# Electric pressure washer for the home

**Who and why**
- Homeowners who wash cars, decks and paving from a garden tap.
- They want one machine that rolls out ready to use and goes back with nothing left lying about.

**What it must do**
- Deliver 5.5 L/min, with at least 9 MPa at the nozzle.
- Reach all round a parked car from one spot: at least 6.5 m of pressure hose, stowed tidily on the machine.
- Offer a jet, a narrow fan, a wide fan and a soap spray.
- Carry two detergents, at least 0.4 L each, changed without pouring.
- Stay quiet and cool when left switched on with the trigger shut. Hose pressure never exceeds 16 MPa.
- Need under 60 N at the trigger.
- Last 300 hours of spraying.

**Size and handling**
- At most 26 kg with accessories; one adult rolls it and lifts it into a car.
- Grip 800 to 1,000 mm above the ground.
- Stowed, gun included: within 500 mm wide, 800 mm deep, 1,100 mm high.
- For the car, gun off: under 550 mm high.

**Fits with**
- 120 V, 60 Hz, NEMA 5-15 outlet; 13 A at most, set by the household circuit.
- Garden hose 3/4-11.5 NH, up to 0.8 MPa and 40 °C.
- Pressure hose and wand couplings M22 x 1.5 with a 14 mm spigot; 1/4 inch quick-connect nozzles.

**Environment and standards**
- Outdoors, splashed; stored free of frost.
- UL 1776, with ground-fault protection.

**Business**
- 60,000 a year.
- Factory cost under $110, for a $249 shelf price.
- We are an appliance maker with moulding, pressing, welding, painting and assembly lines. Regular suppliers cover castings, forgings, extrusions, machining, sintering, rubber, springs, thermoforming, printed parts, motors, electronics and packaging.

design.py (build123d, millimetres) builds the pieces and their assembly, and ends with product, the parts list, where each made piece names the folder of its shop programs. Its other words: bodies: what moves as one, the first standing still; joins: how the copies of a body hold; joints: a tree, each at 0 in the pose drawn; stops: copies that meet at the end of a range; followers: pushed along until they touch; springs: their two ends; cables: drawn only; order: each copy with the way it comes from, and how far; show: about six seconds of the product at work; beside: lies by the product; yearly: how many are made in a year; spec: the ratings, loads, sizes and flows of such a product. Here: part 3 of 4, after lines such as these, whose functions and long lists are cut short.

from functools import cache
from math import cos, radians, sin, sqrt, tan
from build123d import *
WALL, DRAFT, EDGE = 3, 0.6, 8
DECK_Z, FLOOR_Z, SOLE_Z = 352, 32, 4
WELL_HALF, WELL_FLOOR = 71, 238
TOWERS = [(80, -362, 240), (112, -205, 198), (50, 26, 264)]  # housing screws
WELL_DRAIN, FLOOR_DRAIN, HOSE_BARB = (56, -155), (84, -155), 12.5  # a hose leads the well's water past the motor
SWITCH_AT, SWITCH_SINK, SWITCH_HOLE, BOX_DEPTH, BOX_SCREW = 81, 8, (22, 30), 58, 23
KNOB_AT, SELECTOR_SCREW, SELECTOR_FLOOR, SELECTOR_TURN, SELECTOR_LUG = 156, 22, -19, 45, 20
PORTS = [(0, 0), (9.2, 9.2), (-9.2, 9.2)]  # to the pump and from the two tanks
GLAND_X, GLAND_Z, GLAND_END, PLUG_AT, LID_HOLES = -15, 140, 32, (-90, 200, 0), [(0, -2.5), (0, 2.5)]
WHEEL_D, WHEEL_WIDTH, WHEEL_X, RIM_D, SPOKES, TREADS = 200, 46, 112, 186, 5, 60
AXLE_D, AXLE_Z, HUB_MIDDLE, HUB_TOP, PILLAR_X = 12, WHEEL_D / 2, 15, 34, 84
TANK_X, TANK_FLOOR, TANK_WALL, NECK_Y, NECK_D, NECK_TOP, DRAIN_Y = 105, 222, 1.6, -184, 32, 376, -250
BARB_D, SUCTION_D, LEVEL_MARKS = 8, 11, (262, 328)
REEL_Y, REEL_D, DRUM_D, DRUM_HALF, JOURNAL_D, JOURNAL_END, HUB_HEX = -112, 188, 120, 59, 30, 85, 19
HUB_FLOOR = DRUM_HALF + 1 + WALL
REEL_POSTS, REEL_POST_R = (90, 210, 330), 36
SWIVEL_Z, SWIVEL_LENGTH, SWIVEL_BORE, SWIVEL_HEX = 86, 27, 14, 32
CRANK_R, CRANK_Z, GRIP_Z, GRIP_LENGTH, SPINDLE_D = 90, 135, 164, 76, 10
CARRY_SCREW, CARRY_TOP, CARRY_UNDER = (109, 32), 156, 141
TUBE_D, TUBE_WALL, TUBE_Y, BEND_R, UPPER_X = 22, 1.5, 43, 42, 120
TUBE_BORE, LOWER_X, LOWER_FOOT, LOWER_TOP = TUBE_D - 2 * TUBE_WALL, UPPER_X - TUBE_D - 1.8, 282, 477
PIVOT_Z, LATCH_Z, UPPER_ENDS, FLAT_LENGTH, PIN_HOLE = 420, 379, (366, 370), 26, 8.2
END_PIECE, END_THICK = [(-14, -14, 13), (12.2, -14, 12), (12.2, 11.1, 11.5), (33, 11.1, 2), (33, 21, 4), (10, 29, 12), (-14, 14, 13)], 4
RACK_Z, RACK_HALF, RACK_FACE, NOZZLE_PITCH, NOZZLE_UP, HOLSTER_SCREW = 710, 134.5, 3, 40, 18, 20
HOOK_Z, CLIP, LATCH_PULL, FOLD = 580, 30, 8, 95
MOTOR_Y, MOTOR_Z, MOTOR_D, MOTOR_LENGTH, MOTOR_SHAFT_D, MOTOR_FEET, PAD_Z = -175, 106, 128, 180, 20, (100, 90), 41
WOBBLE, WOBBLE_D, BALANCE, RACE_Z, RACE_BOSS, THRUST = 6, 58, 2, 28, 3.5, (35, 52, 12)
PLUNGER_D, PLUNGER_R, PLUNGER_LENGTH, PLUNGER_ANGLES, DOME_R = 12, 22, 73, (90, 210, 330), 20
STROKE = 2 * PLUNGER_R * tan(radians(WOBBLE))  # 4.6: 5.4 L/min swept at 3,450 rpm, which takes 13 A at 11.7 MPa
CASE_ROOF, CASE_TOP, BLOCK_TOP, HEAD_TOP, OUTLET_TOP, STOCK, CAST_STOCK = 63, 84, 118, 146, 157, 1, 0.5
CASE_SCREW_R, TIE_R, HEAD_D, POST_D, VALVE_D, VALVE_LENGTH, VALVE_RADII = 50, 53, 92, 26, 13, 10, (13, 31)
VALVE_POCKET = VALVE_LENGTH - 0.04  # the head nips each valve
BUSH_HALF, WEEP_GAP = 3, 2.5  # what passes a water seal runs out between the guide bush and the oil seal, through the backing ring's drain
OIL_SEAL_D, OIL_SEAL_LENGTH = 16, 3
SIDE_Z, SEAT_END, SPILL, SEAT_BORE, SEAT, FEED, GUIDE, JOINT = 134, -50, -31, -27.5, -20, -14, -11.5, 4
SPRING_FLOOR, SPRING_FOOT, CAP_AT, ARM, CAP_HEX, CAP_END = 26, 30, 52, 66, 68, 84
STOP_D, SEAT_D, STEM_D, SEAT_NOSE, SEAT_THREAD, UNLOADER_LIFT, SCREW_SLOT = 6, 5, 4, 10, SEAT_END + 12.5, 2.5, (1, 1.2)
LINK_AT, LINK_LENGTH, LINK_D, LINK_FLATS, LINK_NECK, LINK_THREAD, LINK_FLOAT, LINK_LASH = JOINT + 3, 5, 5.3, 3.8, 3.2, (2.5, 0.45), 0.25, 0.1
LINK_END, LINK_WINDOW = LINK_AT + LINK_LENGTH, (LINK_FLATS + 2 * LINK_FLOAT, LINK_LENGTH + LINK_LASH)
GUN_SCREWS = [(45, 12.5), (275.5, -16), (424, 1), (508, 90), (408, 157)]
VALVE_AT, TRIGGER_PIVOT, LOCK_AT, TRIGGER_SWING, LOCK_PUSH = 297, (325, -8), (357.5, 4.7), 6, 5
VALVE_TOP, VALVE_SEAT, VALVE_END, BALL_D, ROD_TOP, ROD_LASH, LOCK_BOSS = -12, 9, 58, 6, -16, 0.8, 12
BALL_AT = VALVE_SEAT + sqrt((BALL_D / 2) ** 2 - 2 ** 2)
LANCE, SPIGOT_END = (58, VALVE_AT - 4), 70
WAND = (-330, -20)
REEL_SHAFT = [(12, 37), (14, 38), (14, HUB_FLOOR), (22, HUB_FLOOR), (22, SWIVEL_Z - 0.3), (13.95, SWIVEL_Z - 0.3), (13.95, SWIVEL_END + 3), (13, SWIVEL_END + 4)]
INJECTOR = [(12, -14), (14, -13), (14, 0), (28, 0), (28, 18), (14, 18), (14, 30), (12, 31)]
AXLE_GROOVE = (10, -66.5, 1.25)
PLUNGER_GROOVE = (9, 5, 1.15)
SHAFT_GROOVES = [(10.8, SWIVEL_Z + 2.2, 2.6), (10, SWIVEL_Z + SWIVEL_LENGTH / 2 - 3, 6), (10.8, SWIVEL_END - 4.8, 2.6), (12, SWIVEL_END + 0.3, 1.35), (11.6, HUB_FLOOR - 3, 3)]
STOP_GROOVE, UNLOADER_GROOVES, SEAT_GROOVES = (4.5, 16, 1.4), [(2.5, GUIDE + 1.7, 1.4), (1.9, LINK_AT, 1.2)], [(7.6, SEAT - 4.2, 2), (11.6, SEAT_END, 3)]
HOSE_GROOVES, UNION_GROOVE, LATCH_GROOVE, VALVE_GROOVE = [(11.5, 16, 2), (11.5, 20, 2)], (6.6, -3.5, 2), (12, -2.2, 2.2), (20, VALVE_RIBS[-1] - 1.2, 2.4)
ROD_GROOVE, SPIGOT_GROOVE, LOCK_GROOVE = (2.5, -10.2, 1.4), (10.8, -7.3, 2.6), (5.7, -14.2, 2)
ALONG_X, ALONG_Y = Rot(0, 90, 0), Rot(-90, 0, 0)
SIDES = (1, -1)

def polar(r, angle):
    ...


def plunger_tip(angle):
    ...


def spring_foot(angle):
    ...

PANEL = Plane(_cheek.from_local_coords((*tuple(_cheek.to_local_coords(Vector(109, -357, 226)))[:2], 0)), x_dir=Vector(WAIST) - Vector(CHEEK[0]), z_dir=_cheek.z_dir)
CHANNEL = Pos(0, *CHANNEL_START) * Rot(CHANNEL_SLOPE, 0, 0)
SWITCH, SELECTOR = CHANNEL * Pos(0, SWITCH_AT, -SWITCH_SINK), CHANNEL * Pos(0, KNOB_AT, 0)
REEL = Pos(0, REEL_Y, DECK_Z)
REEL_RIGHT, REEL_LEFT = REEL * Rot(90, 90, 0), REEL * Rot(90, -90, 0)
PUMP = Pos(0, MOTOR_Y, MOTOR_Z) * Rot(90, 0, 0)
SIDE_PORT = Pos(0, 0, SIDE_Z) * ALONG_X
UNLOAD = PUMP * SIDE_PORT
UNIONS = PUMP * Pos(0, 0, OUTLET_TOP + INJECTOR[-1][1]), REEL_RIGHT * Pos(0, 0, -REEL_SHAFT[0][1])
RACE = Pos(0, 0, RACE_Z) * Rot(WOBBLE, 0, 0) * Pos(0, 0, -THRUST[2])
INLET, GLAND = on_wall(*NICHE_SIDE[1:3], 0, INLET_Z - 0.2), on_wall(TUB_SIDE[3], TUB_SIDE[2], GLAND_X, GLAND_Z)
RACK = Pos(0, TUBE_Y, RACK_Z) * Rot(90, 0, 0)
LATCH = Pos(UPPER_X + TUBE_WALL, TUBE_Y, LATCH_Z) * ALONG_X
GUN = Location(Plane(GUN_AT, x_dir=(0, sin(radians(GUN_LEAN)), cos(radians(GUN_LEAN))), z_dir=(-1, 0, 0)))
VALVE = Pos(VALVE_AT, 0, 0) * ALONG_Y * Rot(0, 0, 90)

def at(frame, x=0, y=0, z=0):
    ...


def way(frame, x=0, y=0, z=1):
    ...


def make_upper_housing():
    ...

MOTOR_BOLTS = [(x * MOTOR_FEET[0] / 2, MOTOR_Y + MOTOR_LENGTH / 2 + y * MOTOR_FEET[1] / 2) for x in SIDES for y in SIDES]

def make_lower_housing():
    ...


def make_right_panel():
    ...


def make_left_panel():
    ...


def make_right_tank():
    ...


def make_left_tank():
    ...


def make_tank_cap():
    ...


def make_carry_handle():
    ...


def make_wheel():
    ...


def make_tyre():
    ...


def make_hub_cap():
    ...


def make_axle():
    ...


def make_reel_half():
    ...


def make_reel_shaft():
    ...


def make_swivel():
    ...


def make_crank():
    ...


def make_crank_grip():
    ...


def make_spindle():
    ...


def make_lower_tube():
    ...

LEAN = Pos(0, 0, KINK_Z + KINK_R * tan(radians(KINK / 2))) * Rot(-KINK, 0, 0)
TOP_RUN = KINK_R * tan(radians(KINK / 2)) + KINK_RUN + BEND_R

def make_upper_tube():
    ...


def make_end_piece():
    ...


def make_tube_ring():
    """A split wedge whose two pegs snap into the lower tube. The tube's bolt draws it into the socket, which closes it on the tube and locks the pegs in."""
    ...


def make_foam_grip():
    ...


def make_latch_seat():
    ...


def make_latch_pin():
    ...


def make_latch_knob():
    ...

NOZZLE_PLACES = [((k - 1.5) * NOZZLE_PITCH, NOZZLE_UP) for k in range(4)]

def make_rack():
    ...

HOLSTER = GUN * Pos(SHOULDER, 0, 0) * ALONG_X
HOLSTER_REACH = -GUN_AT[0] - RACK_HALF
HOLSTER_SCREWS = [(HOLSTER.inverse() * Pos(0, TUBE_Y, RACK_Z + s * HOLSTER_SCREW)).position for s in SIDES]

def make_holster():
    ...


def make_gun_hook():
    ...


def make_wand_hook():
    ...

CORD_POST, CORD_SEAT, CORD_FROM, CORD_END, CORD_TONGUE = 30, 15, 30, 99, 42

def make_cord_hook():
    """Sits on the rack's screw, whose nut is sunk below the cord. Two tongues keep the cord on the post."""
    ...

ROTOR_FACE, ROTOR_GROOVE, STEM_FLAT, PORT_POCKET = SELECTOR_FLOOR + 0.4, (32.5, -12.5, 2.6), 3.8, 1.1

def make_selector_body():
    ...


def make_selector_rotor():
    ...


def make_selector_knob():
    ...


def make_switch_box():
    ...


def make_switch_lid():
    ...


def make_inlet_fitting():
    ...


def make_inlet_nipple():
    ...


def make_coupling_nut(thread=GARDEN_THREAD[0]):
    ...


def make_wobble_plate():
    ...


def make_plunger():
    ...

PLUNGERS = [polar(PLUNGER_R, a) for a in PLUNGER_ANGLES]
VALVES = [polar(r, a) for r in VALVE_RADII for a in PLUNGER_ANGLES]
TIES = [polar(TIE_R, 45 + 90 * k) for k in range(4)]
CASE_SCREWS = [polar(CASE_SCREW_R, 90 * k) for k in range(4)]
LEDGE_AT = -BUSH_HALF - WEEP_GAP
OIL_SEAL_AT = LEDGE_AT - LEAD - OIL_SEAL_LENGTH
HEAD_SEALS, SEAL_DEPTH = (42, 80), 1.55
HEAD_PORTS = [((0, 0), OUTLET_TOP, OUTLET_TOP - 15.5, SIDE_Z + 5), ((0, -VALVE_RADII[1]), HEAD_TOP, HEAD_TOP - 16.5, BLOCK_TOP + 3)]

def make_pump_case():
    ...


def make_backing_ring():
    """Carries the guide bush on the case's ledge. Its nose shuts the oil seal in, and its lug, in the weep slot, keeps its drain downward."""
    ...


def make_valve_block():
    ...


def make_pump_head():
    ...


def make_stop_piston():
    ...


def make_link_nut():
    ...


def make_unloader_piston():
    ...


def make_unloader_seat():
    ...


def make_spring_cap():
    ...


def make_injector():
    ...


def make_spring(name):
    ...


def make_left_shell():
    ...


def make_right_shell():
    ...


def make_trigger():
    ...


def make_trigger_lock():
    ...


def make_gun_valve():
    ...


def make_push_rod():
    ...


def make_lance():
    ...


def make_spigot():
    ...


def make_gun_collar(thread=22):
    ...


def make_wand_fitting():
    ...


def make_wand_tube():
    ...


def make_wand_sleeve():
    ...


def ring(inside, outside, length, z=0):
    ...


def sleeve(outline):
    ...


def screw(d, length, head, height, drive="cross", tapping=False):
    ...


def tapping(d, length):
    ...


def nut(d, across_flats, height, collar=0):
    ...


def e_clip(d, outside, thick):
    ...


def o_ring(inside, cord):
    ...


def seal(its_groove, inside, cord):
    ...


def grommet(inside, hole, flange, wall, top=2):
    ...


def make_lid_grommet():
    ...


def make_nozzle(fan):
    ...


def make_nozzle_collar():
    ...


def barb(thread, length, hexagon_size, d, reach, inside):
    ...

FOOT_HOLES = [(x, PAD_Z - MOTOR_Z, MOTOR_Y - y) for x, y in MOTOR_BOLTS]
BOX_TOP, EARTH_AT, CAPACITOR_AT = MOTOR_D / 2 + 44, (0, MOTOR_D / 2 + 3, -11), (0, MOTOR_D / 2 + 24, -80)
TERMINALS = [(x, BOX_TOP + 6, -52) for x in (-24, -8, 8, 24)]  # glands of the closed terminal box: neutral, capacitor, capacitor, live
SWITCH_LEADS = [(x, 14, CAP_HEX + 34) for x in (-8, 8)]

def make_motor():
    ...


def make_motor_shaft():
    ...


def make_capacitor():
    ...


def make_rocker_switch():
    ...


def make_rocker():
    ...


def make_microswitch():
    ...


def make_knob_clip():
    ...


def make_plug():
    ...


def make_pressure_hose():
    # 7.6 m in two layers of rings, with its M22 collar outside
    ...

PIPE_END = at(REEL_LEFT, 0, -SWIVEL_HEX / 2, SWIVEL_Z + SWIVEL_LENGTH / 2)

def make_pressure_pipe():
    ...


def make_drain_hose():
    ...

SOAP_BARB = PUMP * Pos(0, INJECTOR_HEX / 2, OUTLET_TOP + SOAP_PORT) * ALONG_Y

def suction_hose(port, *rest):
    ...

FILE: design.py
def tank_hose(side):
    return suction_hose((side * PORTS[1][0], PORTS[1][1]), (side * 40, DRAIN_Y, 184), (side * TANK_X, DRAIN_Y, 184), (side * TANK_X, DRAIN_Y, TANK_FLOOR - 7))

def make_soap_hose():  # its loop lets the hood be lifted 280
    return suction_hose(PORTS[0], (5, -225, 195), (62, -190, 150), (85, -255, 150), (55, -342, 185), at(SOAP_BARB, z=62), at(SOAP_BARB, z=6))


def make_coupler():
    return sleeve([(14, 0), (20, 0), (20, -16), (23, -16), (23, -40), (19, -44), (12, -44), (12, -24), (7, -24), (7, -12), (14, -12)])


if __name__ == "__main__":
    FLIP, HANDLE = Rot(180, 0, 0), Pos(0, TUBE_Y, 0)
    OUTWARD = [Rot(0, 90 * s, 0) for s in SIDES]
    WHEELS = [Pos(s * WHEEL_X, 0, AXLE_Z) * Rot(0, 90 * s, 0) * Rot(0, 0, 22) for s in SIDES]
    AXLES = [w * Pos(0, 0, HUB_TOP + 0.3) for w in WHEELS]
    LEFT_PANEL = Plane((-PANEL.origin.X, PANEL.origin.Y, PANEL.origin.Z), x_dir=(PANEL.x_dir.X, -PANEL.x_dir.Y, -PANEL.x_dir.Z), z_dir=(-PANEL.z_dir.X, PANEL.z_dir.Y, PANEL.z_dir.Z)).location
    GRIP, BARREL = REEL_RIGHT * Pos(0, -CRANK_R, GRIP_Z), GUN * ALONG_X
    RAMS = [PUMP * Pos(*place, plunger_tip(a)) for place, a in zip(PLUNGERS, PLUNGER_ANGLES)]
    BORES = [PUMP * Pos(*place, CASE_TOP) for place in PLUNGERS]
    VALVE_PLACES = [*[Pos(*v, BLOCK_TOP - VALVE_POCKET / 2) * Rot(180 * (k > 2), 0, 0) for k, v in enumerate(VALVES)], Pos(0, 0, BLOCK_TOP + VALVE_POCKET / 2)]
    TIPS = [RACK * Pos(*place, RACK_FACE + 1) for place in NOZZLE_PLACES]
    HOSE_RUN, NIPPLE = PUMP * Pos(0, -VALVE_RADII[1], HEAD_TOP), INLET * Pos(0, 0, 3) * FLIP
    HOSE_ENDS = [*[SELECTOR * Pos(*port, SELECTOR_FLOOR - 11) for port in PORTS], *[Pos(s * TANK_X, DRAIN_Y, TANK_FLOOR - 15) for s in SIDES], SOAP_BARB * Pos(0, 0, 10)]

    wheel, tyre, hub_cap, axle, cap, half, plunger, collar = make_wheel(), make_tyre(), make_hub_cap(), make_axle(), make_tank_cap(), make_reel_half(), make_plunger(), make_nozzle_collar()
    big_screw, small_screw, washer_12, wide_washer, nut_6 = tapping(4.8, 19), tapping(2.9, 13), ring(13, 24, 2.5), ring(8.4, 24, 2), nut(6, 10, 5.2, 1.8)
    assembly = Compound(children=[
        Pos() * make_lower_housing(),  # Lower housing-1
        Pos() * make_upper_housing(),  # Upper housing-1
        *[Pos(s * x, y, z - WALL) * FLIP * big_screw for x, y, z in TOWERS for s in SIDES],  # Housing screw
        PANEL.location * make_right_panel(),  # Right panel-1
        LEFT_PANEL * make_left_panel(),  # Left panel-1
        Pos() * make_right_tank(),  # Right tank-1
        Pos() * make_left_tank(),  # Left tank-1
        *[Pos(s * TANK_X, NECK_Y, NECK_TOP) * cap for s in SIDES],  # Tank cap
        *[Pos(s * TANK_X, DRAIN_Y, TANK_FLOOR - 0.4) * grommet(BARB_D, 12.2, 16, WALL, 0.5) for s in SIDES],  # Tank grommet
        REEL * make_carry_handle(),  # Carry handle-1
        *[REEL * Pos(x * CARRY_SCREW[0], y * CARRY_SCREW[1], WALL) * big_screw for x in SIDES for y in SIDES],  # Carry screw
        *[w * wheel for w in WHEELS],  # Wheel
        *[w * tyre for w in WHEELS],  # Tyre
        *[w * hub_cap for w in WHEELS],  # Hub cap
        *[a * axle for a in AXLES],  # Axle
        *[a * Pos(0, 0, AXLE_GROOVE[1] + 1.6) * washer_12 for a in AXLES],  # Axle washer
        *[a * Pos(0, 0, AXLE_GROOVE[1]) * e_clip(10, 20, 1.2) for a in AXLES],  # Axle clip
        INLET * make_inlet_fitting(),  # Inlet fitting-1
        INLET * Pos(0, 0, WALL) * Rot(0, 0, 30) * nut(22, 30, 6),  # Inlet lock nut-1
        NIPPLE * make_inlet_nipple(),  # Inlet nipple-1
        NIPPLE * Pos(0, 0, 4) * o_ring(11.5, 1.5),  # Inlet seal-1
        NIPPLE * make_coupling_nut(),  # Coupling nut-1
        NIPPLE * ring(13, 25, 2.8, 17.1),  # Filter washer-1
        HOSE_RUN * ring(11.8, 18, 60, 6),  # Inlet hose-1
        Pos() * make_drain_hose(),  # Drain hose-1
        *[place * ring(17.6, 19.4, 7) for place in (HOSE_RUN * Pos(0, 0, 10), HOSE_RUN * Pos(0, 0, 55), Pos(*WELL_DRAIN, WELL_FLOOR - 16))],  # Hose clamp
        HOSE_RUN * barb(14, 14, 17, HOSE_BARB, 18, 9),  # Inlet barb-1
        PUMP * make_motor(),  # Motor-1
        PUMP * make_motor_shaft(),  # Motor shaft-1
        # The bolts of the motor and of the lower tube take 5 N m, which is 8 MPa under their wide washers
        *[Pos(*b, PAD_Z - WALL - 2) * wide_washer for b in MOTOR_BOLTS],  # Motor washer
        *[Pos(*b, PAD_Z - WALL - 2) * FLIP * screw(8, 20, 13, 8, "socket") for b in MOTOR_BOLTS],  # Motor bolt
        PUMP * Pos(EARTH_AT) * ALONG_Y * ring(4.3, 10, 1.5),  # Earth lug-1
        PUMP * Pos(EARTH_AT) * ALONG_Y * Pos(0, 0, 1.5) * screw(4, 8, 8, 3.1),  # Earth screw-1
        PUMP * Pos(CAPACITOR_AT) * make_capacitor(),  # Capacitor-1
        PUMP * make_wobble_plate(),  # Wobble plate-1
        PUMP * RACE * ring(*THRUST),  # Thrust bearing-1
        PUMP * make_pump_case(),  # Pump case-1
        PUMP * Pos(0, 0, SEAL_DEPTH / 2) * o_ring(HEAD_SEALS[1], 2),  # Case seal-1
        *[PUMP * Pos(*s, 6) * screw(6, 16, 10, 6, "socket") for s in CASE_SCREWS],  # Case screw
        *[r * plunger for r in RAMS],  # Plunger
        *[r * Pos(0, 0, PLUNGER_GROOVE[1]) * e_clip(9, 18.5, 1.1) for r in RAMS],  # Plunger clip
        *[r * Pos(0, 0, PLUNGER_GROOVE[1] + 1.1) * washer_12 for r in RAMS],  # Plunger washer
        PUMP * Pos(*PLUNGERS[0], spring_foot(90)) * make_spring("top plunger"),  # Top plunger spring-1
        *[PUMP * Pos(*p, spring_foot(210)) * make_spring("low plunger") for p in PLUNGERS[1:]],  # Low plunger spring
        *[b * ring(11.5, OIL_SEAL_D + 0.1, OIL_SEAL_LENGTH, OIL_SEAL_AT) for b in BORES],  # Oil seal
        *[b * Pos(0, 0, LEDGE_AT) * make_backing_ring() for b in BORES],  # Backing ring
        *[b * ring(12.02, 20, 2 * BUSH_HALF, -BUSH_HALF) for b in BORES],  # Guide bush

        *[b * ring(11.2, 20.4, 5, BUSH_HALF) for b in BORES],  # Water seal
        PUMP * make_valve_block(),  # Valve block-1
        # The three inner valves open toward the head, the three outer ones toward the plungers, and the seventh, in the head, toward the outlet
        *[PUMP * place * ring(6, VALVE_D, VALVE_LENGTH, -VALVE_LENGTH / 2) for place in VALVE_PLACES],  # Check valve
        PUMP * Pos(0, 0, BLOCK_TOP + SEAL_DEPTH / 2) * o_ring(HEAD_SEALS[0], 2),  # Pressure gallery seal-1
        PUMP * Pos(0, 0, BLOCK_TOP + SEAL_DEPTH / 2) * o_ring(HEAD_SEALS[1], 2),  # Inlet gallery seal-1
        PUMP * make_pump_head(),  # Pump head-1
        # The tie bolts take 16 N m
        *[PUMP * Pos(*t, HEAD_TOP) * screw(8, 160, 13, 8, "socket") for t in TIES],  # Tie bolt
        UNLOAD * make_stop_piston(),  # Stop piston-1
        UNLOAD * seal(STOP_GROOVE, 4.5, 1),  # Stop seal-1
        UNLOAD * make_link_nut(),  # Link nut-1
        UNLOAD * make_unloader_piston(),  # Unloader piston-1
        UNLOAD * seal(UNLOADER_GROOVES[0], 2.5, 1),  # Unloader seal-1
        UNLOAD * make_unloader_seat(),  # Unloader seat-1
        UNLOAD * seal(SEAT_GROOVES[0], 7.5, 1.5),  # Seat seal-1
        UNLOAD * Pos(0, 0, SPRING_FOOT) * make_spring("piston"),  # Piston spring-1
        UNLOAD * make_spring_cap(),  # Spring cap-1
        UNLOAD * make_microswitch(),  # Microswitch-1
        UNLOAD * Pos(0, 0, CAP_HEX) * Solid.make_cylinder(3.5, 14),  # Microswitch button-1
        UNLOAD * Pos(0, 0, CAP_END) * nut(12, 14, 2.5),  # Microswitch nut-1
        PUMP * Pos(0, 0, OUTLET_TOP) * make_injector(),  # Injector-1
        SOAP_BARB * barb(6, 6, 10, BARB_D + 0.4, 12, 3),  # Soap barb-1
        Pos() * make_pressure_pipe(),  # Pressure pipe-1
        *[union * seal(UNION_GROOVE, 6.5, 1.5) for union in UNIONS],  # Union seal
        SELECTOR * make_selector_body(),  # Selector body-1
        *[SELECTOR * Pos(*port, (SELECTOR_FLOOR - PORT_POCKET + ROTOR_FACE) / 2) * o_ring(5, 2) for port in PORTS[1:]],  # Port seal
        SELECTOR * make_selector_rotor(),  # Selector rotor-1
        SELECTOR * seal(ROTOR_GROOVE, 32, 2),  # Rotor seal-1
        *[SELECTOR * Pos(s * SELECTOR_SCREW, 0) * small_screw for s in SIDES],  # Selector screw
        SELECTOR * make_selector_knob(),  # Selector knob-1
        SELECTOR * make_knob_clip(),  # Knob clip-1
        Pos() * tank_hose(1),  # Right suction hose-1
        Pos() * tank_hose(-1),  # Left suction hose-1
        Pos() * make_soap_hose(),  # Soap hose-1
        *[place * ring(SUCTION_D - 0.2, SUCTION_D + 1.6, 2.5) for place in HOSE_ENDS],  # Hose tie
        SWITCH * make_rocker_switch(),  # Switch-1
        SWITCH * make_rocker(),  # Switch rocker-1
        SWITCH * make_switch_box(),  # Switch box-1
        SWITCH * Pos(0, 0, -BOX_DEPTH) * make_switch_lid(),  # Switch lid-1
        SWITCH * Pos(0, 0, -BOX_DEPTH) * make_lid_grommet(),  # Lid grommet-1
        *[SWITCH * Pos(s * BOX_SCREW, 0, -BOX_DEPTH - 3) * FLIP * small_screw for s in SIDES],  # Lid screw
        GLAND * sleeve([(9, -8), (16, -8), (16, 0), (21, 0), (21, 19), (26, 19), (26, GLAND_END), (9, GLAND_END)]),  # Cord gland-1
        GLAND * Pos(0, 0, -WALL) * FLIP * nut(16, 22, 5),  # Gland nut-1
        Pos(PLUG_AT) * make_plug(),  # Plug-1
        *[r * half for r in (REEL_RIGHT, REEL_LEFT)],  # Reel half
        *[REEL_RIGHT * Pos(*polar(REEL_POST_R, a), WALL) * screw(5, 14, 9.5, 3.7) for a in REEL_POSTS],  # Reel screw
        *[REEL_LEFT * Pos(*polar(REEL_POST_R, a), WALL) * nut(5, 8, 4.7, 1.5) for a in REEL_POSTS],  # Reel nut
        REEL_LEFT * make_reel_shaft(),  # Reel shaft-1
        REEL_LEFT * Pos(0, 0, DRUM_HALF) * FLIP * nut(14, 21, 7),  # Shaft nut-1
        *[REEL_LEFT * seal(g, 10.5, 2) for g in SHAFT_GROOVES[0:3:2]],  # Swivel seal
        REEL_LEFT * Pos(0, 0, SWIVEL_Z) * Rot(0, 0, 180) * make_swivel(),  # Swivel-1
        REEL_LEFT * Pos(0, 0, SHAFT_GROOVES[3][1]) * e_clip(12, 23, 1.3),  # Shaft clip-1
        REEL_RIGHT * make_pressure_hose(),  # Pressure hose-1
        REEL_RIGHT * make_crank(),  # Crank-1
        REEL_RIGHT * Pos(0, 0, HUB_FLOOR + WALL) * screw(6, 20, 10, 6, "socket"),  # Crank screw-1
        REEL_RIGHT * ring(6.4, 18, 1.6, DRUM_HALF - 1.6),  # Crank washer-1
        REEL_RIGHT * Pos(0, 0, DRUM_HALF - 1.6) * FLIP * nut_6,  # Crank nut-1
        GRIP * make_spindle(),  # Grip spindle-1
        GRIP * Pos(0, 0, -10) * ALONG_X * ring(2.4, 4.04, 30, -15),  # Crank pin-1
        GRIP * Pos(0, 0, 0.5) * make_crank_grip(),  # Crank grip-1
        HANDLE * make_lower_tube(),  # Lower tube-1
        *[HANDLE * Pos(s * LOWER_X, 0, LOWER_FOOT) * ring(8, TUBE_BORE + 0.04, 16) for s in SIDES],  # Tube insert
        *[HANDLE * Pos(s * LOWER_X, 0, LOWER_FOOT - 6) * wide_washer for s in SIDES],  # Tube washer
        *[HANDLE * Pos(s * LOWER_X, 0, LOWER_FOOT - 6) * FLIP * screw(8, 20, 13, 8, "socket") for s in SIDES],  # Tube bolt
        *[HANDLE * Pos(s * LOWER_X, 0, DECK_Z) * make_tube_ring() for s in SIDES],  # Tube ring
        HANDLE * make_upper_tube(),  # Upper tube-1
        HANDLE * LEAN * Pos(0, 0, TOP_RUN) * ALONG_X * make_foam_grip(),  # Foam grip-1
        HANDLE * Pos(-UPPER_X, 0, UPPER_ENDS[1] - END_THICK) * make_end_piece(),  # Tube end piece-1
        *[HANDLE * Pos(0, 0, PIVOT_Z) * o * Pos(0, 0, UPPER_X + TUBE_D / 2 + 0.1) * screw(8, 60, 15, 5.3, "hex") for o in OUTWARD],  # Pivot bolt
        *[HANDLE * Pos(0, 0, PIVOT_Z) * o * Pos(0, 0, LOWER_X + TUBE_D / 2 + 0.1) * ring(8.4, 16, 1.6) for o in OUTWARD],  # Pivot washer
        *[HANDLE * Pos(0, 0, PIVOT_Z) * o * Pos(0, 0, LOWER_X - TUBE_D / 2) * FLIP * nut(8, 13, 6.8, 2.4) for o in OUTWARD],  # Pivot nut
        LATCH * make_latch_seat(),  # Latch seat-1
        LATCH * Pos(0, 0, -2 * TUBE_WALL) * FLIP * nut(14, 21, 7),  # Latch nut-1
        LATCH * make_latch_pin(),  # Latch pin-1
        LATCH * Pos(0, 0, 4.5) * make_spring("latch"),  # Latch spring-1
        LATCH * make_latch_knob(),  # Latch knob-1
        LATCH * Pos(0, 0, 35) * ring(5, 6, 8, -8),  # Knob insert-1
        RACK * make_rack(),  # Nozzle rack-1
        *[RACK * Pos(s * UPPER_X, 0, TUBE_D / 2 + WALL) * screw(6, 40, 12, 4.6) for s in SIDES],  # Rack screw
        *[HANDLE * Pos(s * UPPER_X, 0, RACK_Z) * Rot(0, 90 - 90 * s, 0) * make_cord_hook() for s in SIDES],  # Cord hook
        *[RACK * Pos(s * UPPER_X, 0, -CORD_SEAT) * FLIP * nut_6 for s in SIDES],  # Rack nut
        *[RACK * Pos(*place, RACK_FACE) * grommet(11.4, 16.2, 20, WALL) for place in NOZZLE_PLACES],  # Nozzle grommet
        TIPS[0] * make_nozzle(0),  # Jet nozzle-1
        TIPS[1] * make_nozzle(75),  # Soap nozzle-1
        TIPS[2] * make_nozzle(25),  # Narrow fan nozzle-1
        TIPS[3] * make_nozzle(40),  # Wide fan nozzle-1
        TIPS[0] * collar,  # Red collar-1
        TIPS[1] * collar,  # Black collar-1
        TIPS[2] * collar,  # Green collar-1
        TIPS[3] * collar,  # White collar-1
        HOLSTER * make_holster(),  # Holster-1
        *[HOLSTER * Pos(HOLSTER_REACH + 1 - WALL + s.Z * tan(radians(0.5)) - 0.05, s.Y, s.Z) * OUTWARD[1] * tapping(4.2, 13) for s in HOLSTER_SCREWS],  # Holster screw
        HANDLE * Pos(UPPER_X, 0, HOOK_Z) * make_gun_hook(),  # Gun hook-1
        HANDLE * Pos(-UPPER_X, 0, HOOK_Z) * make_wand_hook(),  # Wand hook-1
        *[HANDLE * Pos(s * UPPER_X - TUBE_D / 2 - WALL, 0, HOOK_Z) * OUTWARD[1] * tapping(4.2, 9.5) for s in SIDES],  # Hook screw
        GUN * make_left_shell(),  # Left shell-1
        GUN * make_right_shell(),  # Right shell-1
        *[GUN * Pos(*s, -3) * FLIP * small_screw for s in GUN_SCREWS],  # Gun screw
        GUN * make_trigger(),  # Trigger-1
        GUN * Pos(*TRIGGER_PIVOT, -15) * Solid.make_cylinder(2, 30),  # Trigger pin-1
        GUN * Pos(LOCK_AT) * make_trigger_lock(),  # Trigger lock-1
        GUN * Pos(LOCK_AT) * seal(LOCK_GROOVE, 5.5, 1.5),  # Lock ring-1
        GUN * VALVE * make_gun_valve(),  # Gun valve-1
        GUN * VALVE * make_push_rod(),  # Push rod-1
        GUN * VALVE * seal(ROD_GROOVE, 2.5, 1),  # Rod seal-1

        GUN * VALVE * Pos(0, 0, BALL_AT) * Solid.make_sphere(BALL_D / 2),  # Valve ball-1
        GUN * VALVE * Pos(0, 0, BALL_AT + 1.8) * make_spring("valve"),  # Valve spring-1
        GUN * VALVE * ring(4, 10, 6, 30),  # Spring screw-1
        BARREL * make_lance(),  # Lance-1
        BARREL * make_spigot(),  # Spigot-1
        BARREL * seal(SPIGOT_GROOVE, 10.5, 2),  # Spigot seal-1
        BARREL * make_gun_collar(),  # Gun collar-1
        BARREL * make_wand_fitting(),  # Wand fitting-1
        BARREL * make_wand_tube(),  # Wand tube-1
        BARREL * make_wand_sleeve(),  # Wand sleeve-1
        BARREL * Pos(0, 0, WAND[0] + 12) * make_coupler(),  # Quick coupler-1
    ])


# The product
UP, DOWN, RIGHT, LEFT, FRONT, REAR = (0, 0, 1), (0, 0, -1), (1, 0, 0), (-1, 0, 0), (0, -1, 0), (0, 1, 0)
SHELL, BLACK, STEEL = "#3f9b35 plastic", "black plastic", "zinc steel"


def made(material, finish, *names, **more):
    return {n: {"folder": n.lower().replace(" ", "_"), "material": material, "finish": finish, **more} for n in names}


def bought(name, finish, material, grams, *threads, **more):
    return {"bought": name, "finish": finish, "material": material, "grams": grams, "threads": list(threads), **more}


def thread(male, d, pitch, z0, z1, frame=Pos()):
    return {"male": male, "d": d, "pitch": pitch, "from": at(frame, z=z0), "to": at(frame, z=z1)}


def copies(name, count):
    return [f"{name}-{k + 1}" for k in range(count)]


def one(*names):
    return [f"{n}-1" for n in names]


def put(what, direction=None, travel=40, **more):
    step = {"put": [what] if isinstance(what, str) else what, **more}
    return step | {"from": direction, "travel": travel} if direction else step


def group(name, *steps):
    return {"group": name, "steps": list(steps)}


def back(direction):
    return tuple(-v for v in direction)


def joint(name, kind, on, frame, direction, span=None, **more):
    return {"name": name, "type": kind, "on": on, "moves": name, "at": at(frame), "axis": direction, **({"range": span} if span else {}), **more}


def wire(colour, *points, d=2.8):
    return {"d": d, "finish": f"{colour} plastic", "through": [["frame", *p] for p in points]}


STANDARD = {"TAPPING 4.8x19": ["Housing screw", "Carry screw"], "TAPPING 2.9x13": ["Selector screw", "Lid screw", "Gun screw"], "TAPPING 4.2x13": ["Holster screw"], "TAPPING 4.2x9.5": ["Hook screw"],
            "ISO7089 M12": ["Axle washer", "Plunger washer"], "NYLON M8": ["Pivot washer"], "DIN6799 10": ["Axle clip"], "DIN6799 9": ["Plunger clip"], "DIN6799 12": ["Shaft clip"],
            "ISO4762 M8x20": ["Motor bolt", "Tube bolt"], "ISO4762 M6x16": ["Case screw"], "ISO4762 M6x20": ["Crank screw"], "ISO4762 M8x160": ["Tie bolt"],
            "ISO7045 M4x8": ["Earth screw"], "ISO7045 M5x14": ["Reel screw"], "ISO7045 M6x40": ["Rack screw"], "ISO7040 M5": ["Reel nut"], "ISO7040 M6": ["Crank nut", "Rack nut"], "ISO7040 M8": ["Pivot nut"],
            "ISO4035 M14x1.5": ["Shaft nut", "Latch nut"], "INSERT M5x8": ["Knob insert"], "ISO2338 4x30": ["Trigger pin"],
            "ORING 11.5x1.5": ["Inlet seal"], "ORING 42x2": ["Pressure gallery seal"], "ORING 80x2": ["Inlet gallery seal", "Case seal"], "ORING 4.5x1": ["Stop seal"], "ORING 32x2": ["Rotor seal"],
            "ORING 10.5x2": ["Swivel seal", "Spigot seal"], "ORING 5.5x1.5": ["Lock ring"], "ORING 2.5x1": ["Rod seal", "Unloader seal"], "ORING 5x2": ["Port seal"], "ORING 7.5x1.5": ["Seat seal"], "ORING 6.5x1.5": ["Union seal"]}
# A size 2.2 tip passes the pump's 5.0 L/min at 9.9 MPa, with 10.9 MPa in the head; the soap tip passes 5.3 L/min
TIPS_SOLD = [("Jet nozzle", "Red", 0, 2.2), ("Soap nozzle", "Black", 75, 30), ("Narrow fan nozzle", "Green", 25, 2.2), ("Wide fan nozzle", "White", 40, 2.2)]
MOTOR = "induction motor 120 V 60 Hz 13 A 3450 rpm, IP55, with fan, thermal protector, shaft seal and thrust-rated bearing"
ROCKER = "splash-proof rocker switch 125 V with 15 A thermal circuit breaker, for 22 x 30 holes in panels of 1 to 6 mm"
MICRO = "plunger microswitch 125 V 22 A, rated for a 1.5 hp motor, IP67 with leads, normally closed, M12 bush, 0.5 pretravel and 3.5 overtravel"
MOTOR_THREADS = [*[thread(False, 6, 1, 0, -14, Pos(s)) for s in CASE_SCREWS], *[thread(False, 8, 1.25, 0, -15, Pos(t)) for t in TIES], thread(False, 8, 1.25, 0, 12, Pos(CAPACITOR_AT)),
                 *[thread(False, 8, 1.25, 0, 20, Pos(h) * ALONG_Y) for h in FOOT_HOLES], thread(False, 4, 0.7, 0, -11, Pos(EARTH_AT) * ALONG_Y)]
PIECES = {
    **made("PP", BLACK, "Lower housing", "Right panel", "Left panel", "Carry handle", "Reel half", "Crank grip", "Nozzle rack", "Holster", "Gun hook", "Wand hook", "Cord hook", "Latch knob", "Tube ring"),
    **made("PP", SHELL, "Upper housing", "Hub cap"), **made("PP", "grey plastic", "Wheel", "Selector knob"), **made("TPE", "black rubber", "Tyre", "Tank cap"),
    **made("HDPE", "white plastic", "Right tank", "Left tank"), **made("ABS V0", BLACK, "Switch box", "Switch lid"), **made("foam", "black rubber", "Foam grip"), **made("PVC", BLACK, "Wand sleeve"),
    **made("PA6-GF30", BLACK, "Crank", "Selector body", "Coupling nut", "Left shell", "Right shell"), **made("PA6-GF30", SHELL, "Trigger"), **made("acetal (POM)", "white plastic", "Selector rotor"),
    **made("mild steel S235", "black paint", "Lower tube", "Upper tube", "Tube end piece"),
    **made("cold-heading steel C10C", STEEL, "Axle", "Grip spindle", "Latch pin"), **made("free-cutting steel 11SMnPb30", STEEL, "Latch seat"), **made("aluminium 6061-T6", "aluminium", "Trigger lock"),
    **made("sintered steel", "blackened steel", "Wobble plate"), **made("sintered stainless steel", "stainless steel", "Backing ring"),
    **made("stainless steel 420", "stainless steel", "Plunger", "Push rod"), **made("aluminium A380", "aluminium", "Pump case", "Valve block"),
    **made("stainless steel 303", "stainless steel", "Unloader piston", threads=[thread(True, *LINK_THREAD, LINK_END - 0.2, LINK_AT + 1.2)]), **made("brass C360", "brass", "Stop piston"),
    **made("brass C360", "brass", "Link nut", threads=[thread(False, *LINK_THREAD, LINK_AT, LINK_END)]),
    **made("stainless steel 303", "stainless steel", "Unloader seat", threads=[thread(True, 14, 1.5, SEAT_END + 11, SEAT_END + 3)]),
    **made("brass C360", "brass", "Inlet fitting", threads=[thread(True, 22, 1.5, 10, 3)]), **made("brass C360", "brass", "Inlet nipple", "Reel shaft", "Swivel"),
    **made("spring steel", "steel", "Top plunger spring", "Low plunger spring"), **made("spring steel", STEEL, "Piston spring"), **made("stainless steel 304", "stainless steel", "Latch spring", "Valve spring"),

    **made("aluminium 6061-T6", "aluminium", "Pump head", threads=[thread(False, 14, 1.5, *HEAD_PORTS[0][1:3]), thread(False, 16, 1.5, ARM, CAP_AT - 5, SIDE_PORT), thread(False, 14, 1.5, SEAT_END, SEAT_THREAD, SIDE_PORT)]),
    **made("brass C360", "brass", "Injector", threads=[thread(True, 14, 1.5, INJECTOR[0][1], -3)]), **made("brass C360", "brass", "Spring cap", threads=[thread(True, 16, 1.5, CAP_AT, CAP_HEX - 3)]),
    **made("brass C360", "brass", "Gun valve", threads=[thread(False, 8, 1, 12, 2.5, ALONG_Y)]), **made("brass C360", "brass", "Spigot", threads=[thread(False, 8, 1, SPIGOT_END, LANCE[0] - 1.5)]),
    **made("stainless steel 304", "stainless steel", "Lance", threads=[thread(True, 8, 1, LANCE[0], LANCE[0] + 14), thread(True, 8, 1, LANCE[1], LANCE[1] - 14)]),
    **made("PA6-GF30", BLACK, "Gun collar", threads=[thread(False, 22, 1.5, -15, 1.5)]),
    **made("brass C360", "brass", "Wand fitting", threads=[thread(True, 22, 1.5, 1, -15), thread(False, 14, 1.5, -32, WAND[1] + 1)]),
    **made("stainless steel 304", "stainless steel", "Wand tube", threads=[thread(True, 14, 1.5, WAND[1], WAND[1] - 15)]),
    **{name: {"bought": size} for size, names in STANDARD.items() for name in names},
    **{piece: bought(f"1/4 inch quick-connect spray tip, {fan} degrees, size {size}, hardened, with a {colour.lower()} collar", *look) for name, colour, fan, size in TIPS_SOLD
       for piece, look in ((name, ("stainless steel", "stainless steel 420", 20)), (f"{colour} collar", (f"{colour.lower()} plastic", "PP", 2)))},
    **{n: bought("wide washer ISO 7093 M8", STEEL, "steel", 6) for n in ("Motor washer", "Tube washer")}, "Pivot bolt": bought("hexagon bolt ISO 4014 M8 x 60", STEEL, "steel", 28, thread(True, 8, 1.25, -38, -60)),
    "Motor": bought(MOTOR, "aluminium", "aluminium", 9130, *MOTOR_THREADS), "Motor shaft": bought(MOTOR, "steel", "steel", 460),
    "Capacitor": bought("motor run capacitor 60 uF 250 V with leads and M8 stud", "white plastic", "PP", 150, thread(True, 8, 1.25, 0, 10)),
    "Switch": bought(ROCKER, BLACK, "PA6", 15), "Switch rocker": bought(ROCKER, "red plastic", "PA6", 3),
    "Microswitch": bought(MICRO, BLACK, "PBT", 25, thread(True, 12, 1, CAP_HEX + 4, CAP_HEX + 20)), "Microswitch button": bought(MICRO, "steel", "steel", 1),
    "Microswitch nut": bought("panel nut M12 x 1", "brass", "brass", 1.2, thread(False, 12, 1, 0, 2.5)),
    "Plug": bought("ground-fault plug NEMA 5-15P 120 V 15 A, 5 mA, with 10.7 m of 3 x 14 AWG cord", BLACK, "PVC", 1500),
    "Cord gland": bought("cable gland M16 x 1.5 with a two-screw strain-relief clamp for a 9 mm cord", BLACK, "PA6", 8, thread(True, 16, 1.5, 0, -8)), "Gland nut": bought("gland lock nut M16 x 1.5", BLACK, "PA6", 2, thread(False, 16, 1.5, 0, 5)),
    "Inlet lock nut": bought("lock nut M22 x 1.5", BLACK, "PA6", 4, thread(False, 22, 1.5, 0, 6)), "Filter washer": bought("garden hose washer with mesh filter", "black rubber", "rubber EPDM", 2),
    "Inlet hose": bought("braided water hose 12.5 x 18", "black rubber", "rubber EPDM", 12), "Drain hose": bought("water hose 12.5 x 18", "black rubber", "rubber EPDM", 35),
    "Hose clamp": bought("ear clamp 18", "stainless steel", "stainless steel 304", 3),
    "Inlet barb": bought("hose barb 12.5, M14 x 1.5", "brass", "brass", 22, thread(True, 14, 1.5, 0, -14)), "Soap barb": bought("detergent barb 8 with spring-loaded ball check, 20 MPa, M6", "brass", "brass", 8, thread(True, 6, 1, 0, -6)),
    "Thrust bearing": bought("thrust ball bearing 51107, 35 x 52 x 12", "steel", "bearing steel 100Cr6", 80), "Guide bush": bought("plain bush 12 x 20 x 6", "bronze", "sintered bronze", 7),
    "Oil seal": bought("rod seal 12 x 16 x 3", "black rubber", "rubber NBR", 1), "Water seal": bought("high-pressure U-seal 12 x 20 x 5", "black rubber", "rubber NBR", 1),
    "Check valve": bought("pump check valve cartridge 13 x 10 with seal, 20 MPa", "white plastic", "acetal (POM)", 3),
    "Pressure pipe": bought("pressure hose 5 x 10, 20 MPa, with a 90 degree DKOL 8L end and a swivelling M10 x 1 male end", "black rubber", "TPU", 120, thread(False, 14, 1.5, -10, 0, UNIONS[0]), thread(True, 10, 1, 0, 7.5, Pos(PIPE_END))),
    "Pressure hose": bought("pressure hose 1/4 inch x 7.6 m, 20 MPa, with a swan-neck DKOL 8L end and an M22 collar", "#303030 plastic", "TPU", 1100, thread(False, 14, 1.5, -10, 0, Pos(0, 0, -REEL_SHAFT[0][1]))),
    **{n: bought("suction hose 8 x 11", "clear", "silicone", 15) for n in ("Right suction hose", "Left suction hose", "Soap hose")},
    "Tank grommet": bought("grommet 8 x 12", "black rubber", "rubber EPDM", 1), "Lid grommet": bought("two-hole grommet 2 x 2.8 x 12", "black rubber", "rubber EPDM", 1), "Nozzle grommet": bought("grommet 11.5 x 16", "black rubber", "rubber EPDM", 2),
    "Crank washer": bought("wide washer ISO 7093 M6", STEEL, "steel", 3), "Tube insert": bought("barbed threaded insert M8 for 22 x 1.5 tube", STEEL, "steel", 25, thread(False, 8, 1.25, 0, 16)),
    "Spring screw": bought("hollow lock screw M10 x 1", "stainless steel", "stainless steel 304", 3, thread(True, 10, 1, 30, 36)),
    "Valve ball": bought("stainless ball 6 mm, grade 440C", "stainless steel", "stainless steel 420", 1), "Earth lug": bought("ring terminal M4 with toothed lock washer", "brass", "brass", 1),
    "Crank pin": bought("spring pin ISO 8752 4 x 30", "stainless steel", "stainless steel 304", 2),
    "Knob clip": bought("barbed knob spring for a 10 mm D shaft", "steel", "stainless spring steel 301", 0.6, flexible=True), "Hose tie": bought("cable tie 2.5", BLACK, "PA6", 0.1, flexible=True),
    "Quick coupler": bought("1/4 inch quick coupler, M14 x 1.5 female", "brass", "brass", 70, thread(False, 14, 1.5, 0, -12)),
}
NOZZLE_COPIES, COLLAR_COPIES = one(*[tip[0] for tip in TIPS_SOLD]), one(*[f"{tip[1]} collar" for tip in TIPS_SOLD])
BARREL_UP, GUN_LEFT, GUN_REAR, DECK_UP = way(GUN, 1, 0, 0), way(GUN), way(GUN, 0, 1, 0), way(CHANNEL)
CHEEKS = [(s * PANEL.z_dir.X, PANEL.z_dir.Y, PANEL.z_dir.Z) for s in SIDES]
# Threads that are sealed, or locked against shaking, with anaerobic adhesive
SEALED = [one("Injector", "Pump head"), one("Inlet barb", "Pump head"), one("Soap barb", "Injector"), one("Pressure pipe", "Swivel"), one("Lance", "Gun valve"), one("Lance", "Spigot"),
          one("Spring screw", "Gun valve"), one("Wand tube", "Wand fitting"), one("Quick coupler", "Wand tube"), one("Latch pin", "Knob insert"), one("Latch nut", "Latch seat"), one("Shaft nut", "Reel shaft"),
          one("Spring cap", "Pump head"), one("Unloader seat", "Pump head"), one("Unloader piston", "Link nut"), one("Microswitch", "Spring cap"), one("Microswitch nut", "Microswitch"),
          *[[c, "Motor-1"] for n in ("Motor bolt", "Case screw", "Tie bolt") for c in copies(n, 4)], *zip(copies("Tube bolt", 2), copies("Tube insert", 2))]
SPLICE, LID_IN, LID_OUT = at(GLAND, z=-30), *[at(SWITCH, *hole, -BOX_DEPTH - 8) for hole in LID_HOLES]

product = {
    "name": "Electric pressure washer", "yearly": 60000, "pieces": PIECES,
    "bodies": {
        "frame": ["Lower housing-1"],
        **{f"{side} wheel": [f"{n}-{k + 1}" for n in ("Wheel", "Tyre", "Hub cap")] for k, side in enumerate(("right", "left"))},
        "inlet nut": one("Coupling nut", "Filter washer"), "rocker": one("Switch rocker"), "selector": one("Selector rotor", "Rotor seal", "Selector knob", "Knob clip"),
        "motor": one("Motor shaft", "Wobble plate", "Thrust bearing"),
        **{f"plunger {k}": [f"Plunger-{k}", f"Plunger clip-{k}", f"Plunger washer-{k}"] for k in (1, 2, 3)},
        "unloader": one("Unloader piston", "Unloader seal", "Link nut", "Stop piston", "Stop seal"), "stop switch": one("Microswitch button"),
        # The hose pays out from the reel, and its collar screws onto the gun's valve
        "reel": [*copies("Reel half", 2), *copies("Reel screw", 3), *copies("Reel nut", 3), *copies("Swivel seal", 2), "Union seal-2",
                 *one("Reel shaft", "Shaft nut", "Shaft clip", "Pressure hose", "Crank", "Crank screw", "Crank washer", "Crank nut", "Grip spindle", "Crank pin")],
        "grip": one("Crank grip"),
        "handle": [*one("Upper tube", "Foam grip", "Tube end piece", "Latch seat", "Latch nut", "Latch spring", "Nozzle rack", "Holster", "Gun hook", "Wand hook"), *NOZZLE_COPIES, *COLLAR_COPIES,
                   *copies("Nozzle grommet", 4), *[c for n in ("Rack screw", "Rack nut", "Cord hook", "Holster screw", "Hook screw") for c in copies(n, 2)]],
        "latch": one("Latch pin", "Latch knob", "Knob insert"),
        # The collar turns by hand to free the wand
        "gun": [*one("Left shell", "Right shell", "Trigger pin", "Gun valve", "Valve spring", "Spring screw", "Lance", "Spigot", "Spigot seal", "Gun collar", "Wand fitting", "Wand tube", "Wand sleeve", "Quick coupler"), *copies("Gun screw", 5)],
        "trigger": one("Trigger"), "lock": one("Trigger lock", "Lock ring"), "rod": one("Push rod", "Rod seal"), "ball": one("Valve ball")},
    "joins": [
        *[[c, "Upper housing-1", "snap"] for c in one("Right panel", "Left panel")], ["Switch-1", "Switch box-1", "snap"],
        *[j for k, side in ((1, "Right"), (2, "Left")) for j in (
            [f"Tank cap-{k}", f"{side} tank-1", "snap"], [f"{side} tank-1", "Upper housing-1", "snap"], [f"Tank grommet-{k}", "Upper housing-1", "press"], [f"{side} tank-1", f"Tank grommet-{k}", "press"],
            [f"{side} suction hose-1", f"{side} tank-1", "press"], [f"{side} suction hose-1", "Selector body-1", "press"], [f"Tyre-{k}", f"Wheel-{k}", "press"], [f"Hub cap-{k}", f"Wheel-{k}", "snap"],
            [f"Tube insert-{k}", "Lower tube-1", "press"], [f"Tube ring-{k}", "Upper housing-1", "press"], [f"Tube ring-{k}", "Lower tube-1", "snap"], [f"Hose clamp-{k}", "Inlet hose-1", "crimp"])],
        ["Hose clamp-3", "Drain hose-1", "crimp"], ["Tube end piece-1", "Upper tube-1", "weld"],  # MIG, before the powder coat
        # The knob's insert is melted in by its knurl, and the thrust bearing is pressed on by one race only
        *[[a, b, "press"] for a, b in (one("Soap hose", "Selector body"), one("Soap hose", "Soap barb"), one("Inlet hose", "Inlet barb"), one("Inlet hose", "Inlet fitting"), one("Inlet nipple", "Inlet fitting"), one("Filter washer", "Coupling nut"),
                                       one("Wobble plate", "Motor shaft"), one("Thrust bearing", "Wobble plate"), one("Selector knob", "Knob clip"), one("Knob clip", "Selector rotor"), one("Lid grommet", "Switch lid"), one("Crank pin", "Grip spindle"),
                                       one("Foam grip", "Upper tube"), one("Drain hose", "Upper housing"), one("Knob insert", "Latch knob"))],
        *[[f"Hose tie-{k}", f"{hose} hose-1", "tie"] for k, hose in enumerate(("Soap", "Right suction", "Left suction", "Right suction", "Left suction", "Soap"), 1)],
        *[[a, b, "glue"] for a, b in SEALED],
        # A nozzle is only parked in its grommet, and is pulled out by hand to go in the wand's coupler
        *[j for k, n in enumerate(NOZZLE_COPIES, 1) for j in ([n, f"Nozzle grommet-{k}", "press"], [f"Nozzle grommet-{k}", "Nozzle rack-1", "press"])]],
    "joints": [
        # The washer rolls on its wheels once it is tipped back off its feet
        *[joint(f"{side} wheel", "hinge", "frame", Pos(s * WHEEL_X, 0, AXLE_Z), RIGHT) for s, side in zip(SIDES, ("right", "left"))],
        joint("inlet nut", "hinge", "frame", INLET, way(INLET)), joint("rocker", "hinge", "frame", SWITCH, RIGHT, [-12, 0]),
        joint("selector", "hinge", "frame", SELECTOR, DECK_UP, [-SELECTOR_TURN, SELECTOR_TURN], holds_by=one("Rotor seal", "Selector body")),
        joint("motor", "hinge", "frame", PUMP, FRONT),
        *[joint(f"plunger {k + 1}", "slide", "frame", PUMP * Pos(*PLUNGERS[k], CASE_ROOF), FRONT, [RACE_Z - STROKE / 2 - plunger_tip(a), RACE_Z + STROKE / 2 + 0.2 - plunger_tip(a)]) for k, a in enumerate(PLUNGER_ANGLES)],
        joint("unloader", "slide", "frame", UNLOAD * Pos(0, 0, 14), RIGHT, [0, UNLOADER_LIFT], holds_by="load"), joint("stop switch", "slide", "frame", UNLOAD * Pos(0, 0, CAP_HEX + 8), RIGHT, [0, UNLOADER_LIFT]),
        joint("reel", "hinge", "frame", REEL, RIGHT, holds_by=one("Swivel seal", "Swivel")), joint("grip", "hinge", "reel", REEL_RIGHT * Pos(0, -CRANK_R, GRIP_Z), RIGHT),
        joint("handle", "hinge", "frame", Pos(0, TUBE_Y, PIVOT_Z), RIGHT, [0, FOLD], after={"latch": LATCH_PULL}, holds_by=one("Latch pin", "Lower tube")),
        joint("latch", "slide", "handle", LATCH, RIGHT, [0, LATCH_PULL]), joint("gun", "slide", "handle", HOLSTER, BARREL_UP, [0, 650], loose=True),
        joint("trigger", "hinge", "gun", GUN * Pos(TRIGGER_PIVOT), back(GUN_LEFT), [0, TRIGGER_SWING], holds_by="hand"),
        joint("lock", "slide", "gun", GUN * Pos(LOCK_AT), back(GUN_LEFT), [0, LOCK_PUSH], holds_by=one("Lock ring", "Right shell")),
        joint("rod", "slide", "gun", GUN * VALVE, GUN_REAR, [0, 3.5]), joint("ball", "slide", "gun", GUN * VALVE * Pos(0, 0, BALL_AT), GUN_REAR, [0, 3.5])],
    "stops": [{"joint": j, "at": value, "between": one(a, b)} for j, value, a, b in (
        ("handle", 0, "Tube end piece", "Lower tube"), ("handle", FOLD, "Upper tube", "Carry handle"), ("latch", 0, "Latch knob", "Latch seat"), ("latch", LATCH_PULL, "Latch pin", "Latch seat"),
        ("selector", SELECTOR_TURN, "Selector rotor", "Selector body"), ("selector", -SELECTOR_TURN, "Selector rotor", "Selector body"),
        ("unloader", 0, "Unloader piston", "Unloader seat"), ("unloader", UNLOADER_LIFT, "Stop piston", "Spring cap"),
        ("lock", 0, "Trigger lock", "Left shell"), ("lock", LOCK_PUSH, "Trigger lock", "Right shell"), ("trigger", 0, "Trigger", "Left shell"), ("trigger", TRIGGER_SWING, "Trigger", "Left shell"))],
    "followers": [{"joint": j, "between": pair, "toward": -1} for j, pair in (
        *[(f"plunger {k}", [f"Plunger-{k}", "Thrust bearing-1"]) for k in (1, 2, 3)], ("stop switch", one("Microswitch button", "Stop piston")), ("rod", one("Push rod", "Trigger")), ("ball", one("Valve ball", "Push rod")))],

    "springs": [
        *[{"copy": c, "from": [f"plunger {k + 1}", at(PUMP, *PLUNGERS[k], spring_foot(PLUNGER_ANGLES[k]))], "to": ["frame", at(PUMP, *PLUNGERS[k], CASE_ROOF)]} for k, c in enumerate(["Top plunger spring-1", *copies("Low plunger spring", 2)])],
        {"copy": "Piston spring-1", "from": ["unloader", at(UNLOAD, z=SPRING_FOOT)], "to": ["frame", at(UNLOAD, z=CAP_AT)]},
        {"copy": "Latch spring-1", "from": ["latch", at(LATCH, z=4.5)], "to": ["handle", at(LATCH, z=24.5)]},
        {"copy": "Valve spring-1", "from": ["ball", at(GUN * VALVE, z=BALL_AT + 1.8)], "to": ["gun", at(GUN * VALVE, z=30)]}],
    "cables": [
        # The cord is 10.7 m long, and its three cores run on unbroken from the end of its sheath
        wire("black", [at(Pos(PLUG_AT), 0, -50, 19), FRONT], [(-45, 128, 70), UP], [at(GLAND, z=GLAND_END), FRONT], [SPLICE, FRONT], d=9),
        # The switch's two leads have loops that let the hood be lifted 280
        wire("black", [SPLICE, FRONT], [(-35, 5, 205), FRONT], [(-45, -170, 205), FRONT], [(-55, -250, 215), FRONT], [(-45, -340, 212), FRONT], [(-28, -388, 200), RIGHT], [(-14, -320, 185), REAR], [LID_IN, DECK_UP], [at(SWITCH, 0, -8, -30), DECK_UP]),
        wire("black", [at(SWITCH, 0, 8, -30), back(DECK_UP)], [LID_OUT, back(DECK_UP)], [(45, -290, 200), RIGHT], [(50, -345, 215), FRONT], [(35, -385, 180), DOWN], [(45, -365, 135), REAR], [(85, -330, 140), REAR], [at(UNLOAD, *SWITCH_LEADS[0]), DOWN]),
        wire("black", [at(UNLOAD, *SWITCH_LEADS[1]), UP], [(108, -270, 160), REAR], [(65, -215, 190), REAR], [(28, -170, 218), REAR], [at(PUMP, *TERMINALS[3]), DOWN]),
        wire("white", [SPLICE, FRONT], [(-30, 5, 212), FRONT], [(-30, -90, 224), FRONT], [at(PUMP, *TERMINALS[0]), DOWN]),
        wire("green", [SPLICE, FRONT], [(-40, 5, 195), FRONT], [(-40, -130, 185), FRONT], [at(PUMP * Pos(EARTH_AT), -5, 1), RIGHT]),
        *[wire("red", [at(PUMP * Pos(CAPACITOR_AT), t[0], 0, -88), REAR], [(t[0], -15, 224), FRONT], [(t[0], -100, 226), FRONT], [at(PUMP, *t), DOWN]) for t in TERMINALS[1:3]]],
    "order": [
        put("Lower housing-1"),
        *[step for k, out in ((1, RIGHT), (2, LEFT)) for step in (
            group(f"wheel {k}", put(f"Wheel-{k}"), put(f"Tyre-{k}", out, 50)), put(f"@wheel {k}", out, 60), put(f"Axle-{k}", out, 90), put(f"Axle washer-{k}", back(out), 10), put(f"Axle clip-{k}", UP, 25), put(f"Hub cap-{k}", out, 20))],
        put("Inlet lock nut-1", way(INLET), 10),
        put("Cord gland-1", way(GLAND), 15), put("Gland nut-1", back(way(GLAND)), 10), put("Plug-1", UP),
        # The wobble plate takes its bearing on the bench. It is then pressed on by its boss while the shaft's fan end stands on an anvil, so no bearing takes the force
        group("pump unit", put(one("Motor", "Motor shaft")), group("wobble plate", put("Wobble plate-1"), put("Thrust bearing-1", way(PUMP * RACE), 15)), put("@wobble plate", FRONT, 25),
              group("case", put("Pump case-1"), put(copies("Oil seal", 3), FRONT, 15), put(copies("Backing ring", 3), FRONT, 15), put(copies("Guide bush", 3), FRONT, 15), put("Case seal-1", REAR, 10), put(["Top plunger spring-1", *copies("Low plunger spring", 2)], REAR, 70),
                    *[step for k in (1, 2, 3) for step in (group(f"plunger {k}", put(f"Plunger-{k}"), put(f"Plunger clip-{k}", LEFT, 20), put(f"Plunger washer-{k}", FRONT, 80)), put(f"@plunger {k}", REAR, 110))]),
              put("@case", FRONT, 40), put(copies("Case screw", 4), FRONT, 25),
              group("block", put("Valve block-1"), put(copies("Water seal", 3), REAR, 15), put(copies("Check valve", 6), FRONT, 15)), put("@block", FRONT, 30),
              group("head", put("Pump head-1"), put([*one("Pressure gallery seal", "Inlet gallery seal"), "Check valve-7"], REAR, 15),
                    group("stop piston", put("Stop piston-1"), put("Stop seal-1", LEFT, 25), put("Link nut-1", UP, 10)), put("@stop piston", RIGHT, 65),
                    *[step for name, seal_name in (("Unloader piston", "Unloader seal"), ("Unloader seat", "Seat seal")) for step in (
                        group(name.lower(), put(f"{name}-1"), put(f"{seal_name}-1", RIGHT, 25)), put(f"@{name.lower()}", LEFT, 65))],
                    put("Piston spring-1", RIGHT, 50), put("Spring cap-1", RIGHT, 25),
                    group("microswitch", put(one("Microswitch", "Microswitch button")), put("Microswitch nut-1", LEFT, 25)), put("@microswitch", RIGHT, 20), put(one("Injector", "Inlet barb"), FRONT, 20), put("Soap barb-1", UP, 10)),
              put("@head", FRONT, 20), put(copies("Tie bolt", 4), FRONT, 170), put("Capacitor-1", REAR, 15), put("Earth lug-1", UP, 15), put("Earth screw-1", UP, 15), put("Inlet hose-1", FRONT, 25), put("Hose clamp-1", FRONT, 70), put("Hose clamp-2", FRONT, 20),
              group("pipe", put("Pressure pipe-1"), put("Union seal-1", REAR, 15)), put("@pipe", FRONT, 15)),
        # The front hose clamp is crimped only when the inlet fitting is in the hose
        put("@pump unit", UP, 300), put(copies("Motor washer", 4), DOWN), put(copies("Motor bolt", 4), DOWN),
        group("inlet", put("Inlet fitting-1"), group("coupling", put("Inlet nipple-1"), put("Coupling nut-1", way(INLET), 40), put("Inlet seal-1", way(INLET), 15)), put("@coupling", back(way(INLET)), 20)),
        put("@inlet", back(way(INLET)), 40), put("Filter washer-1", back(way(INLET)), 25),
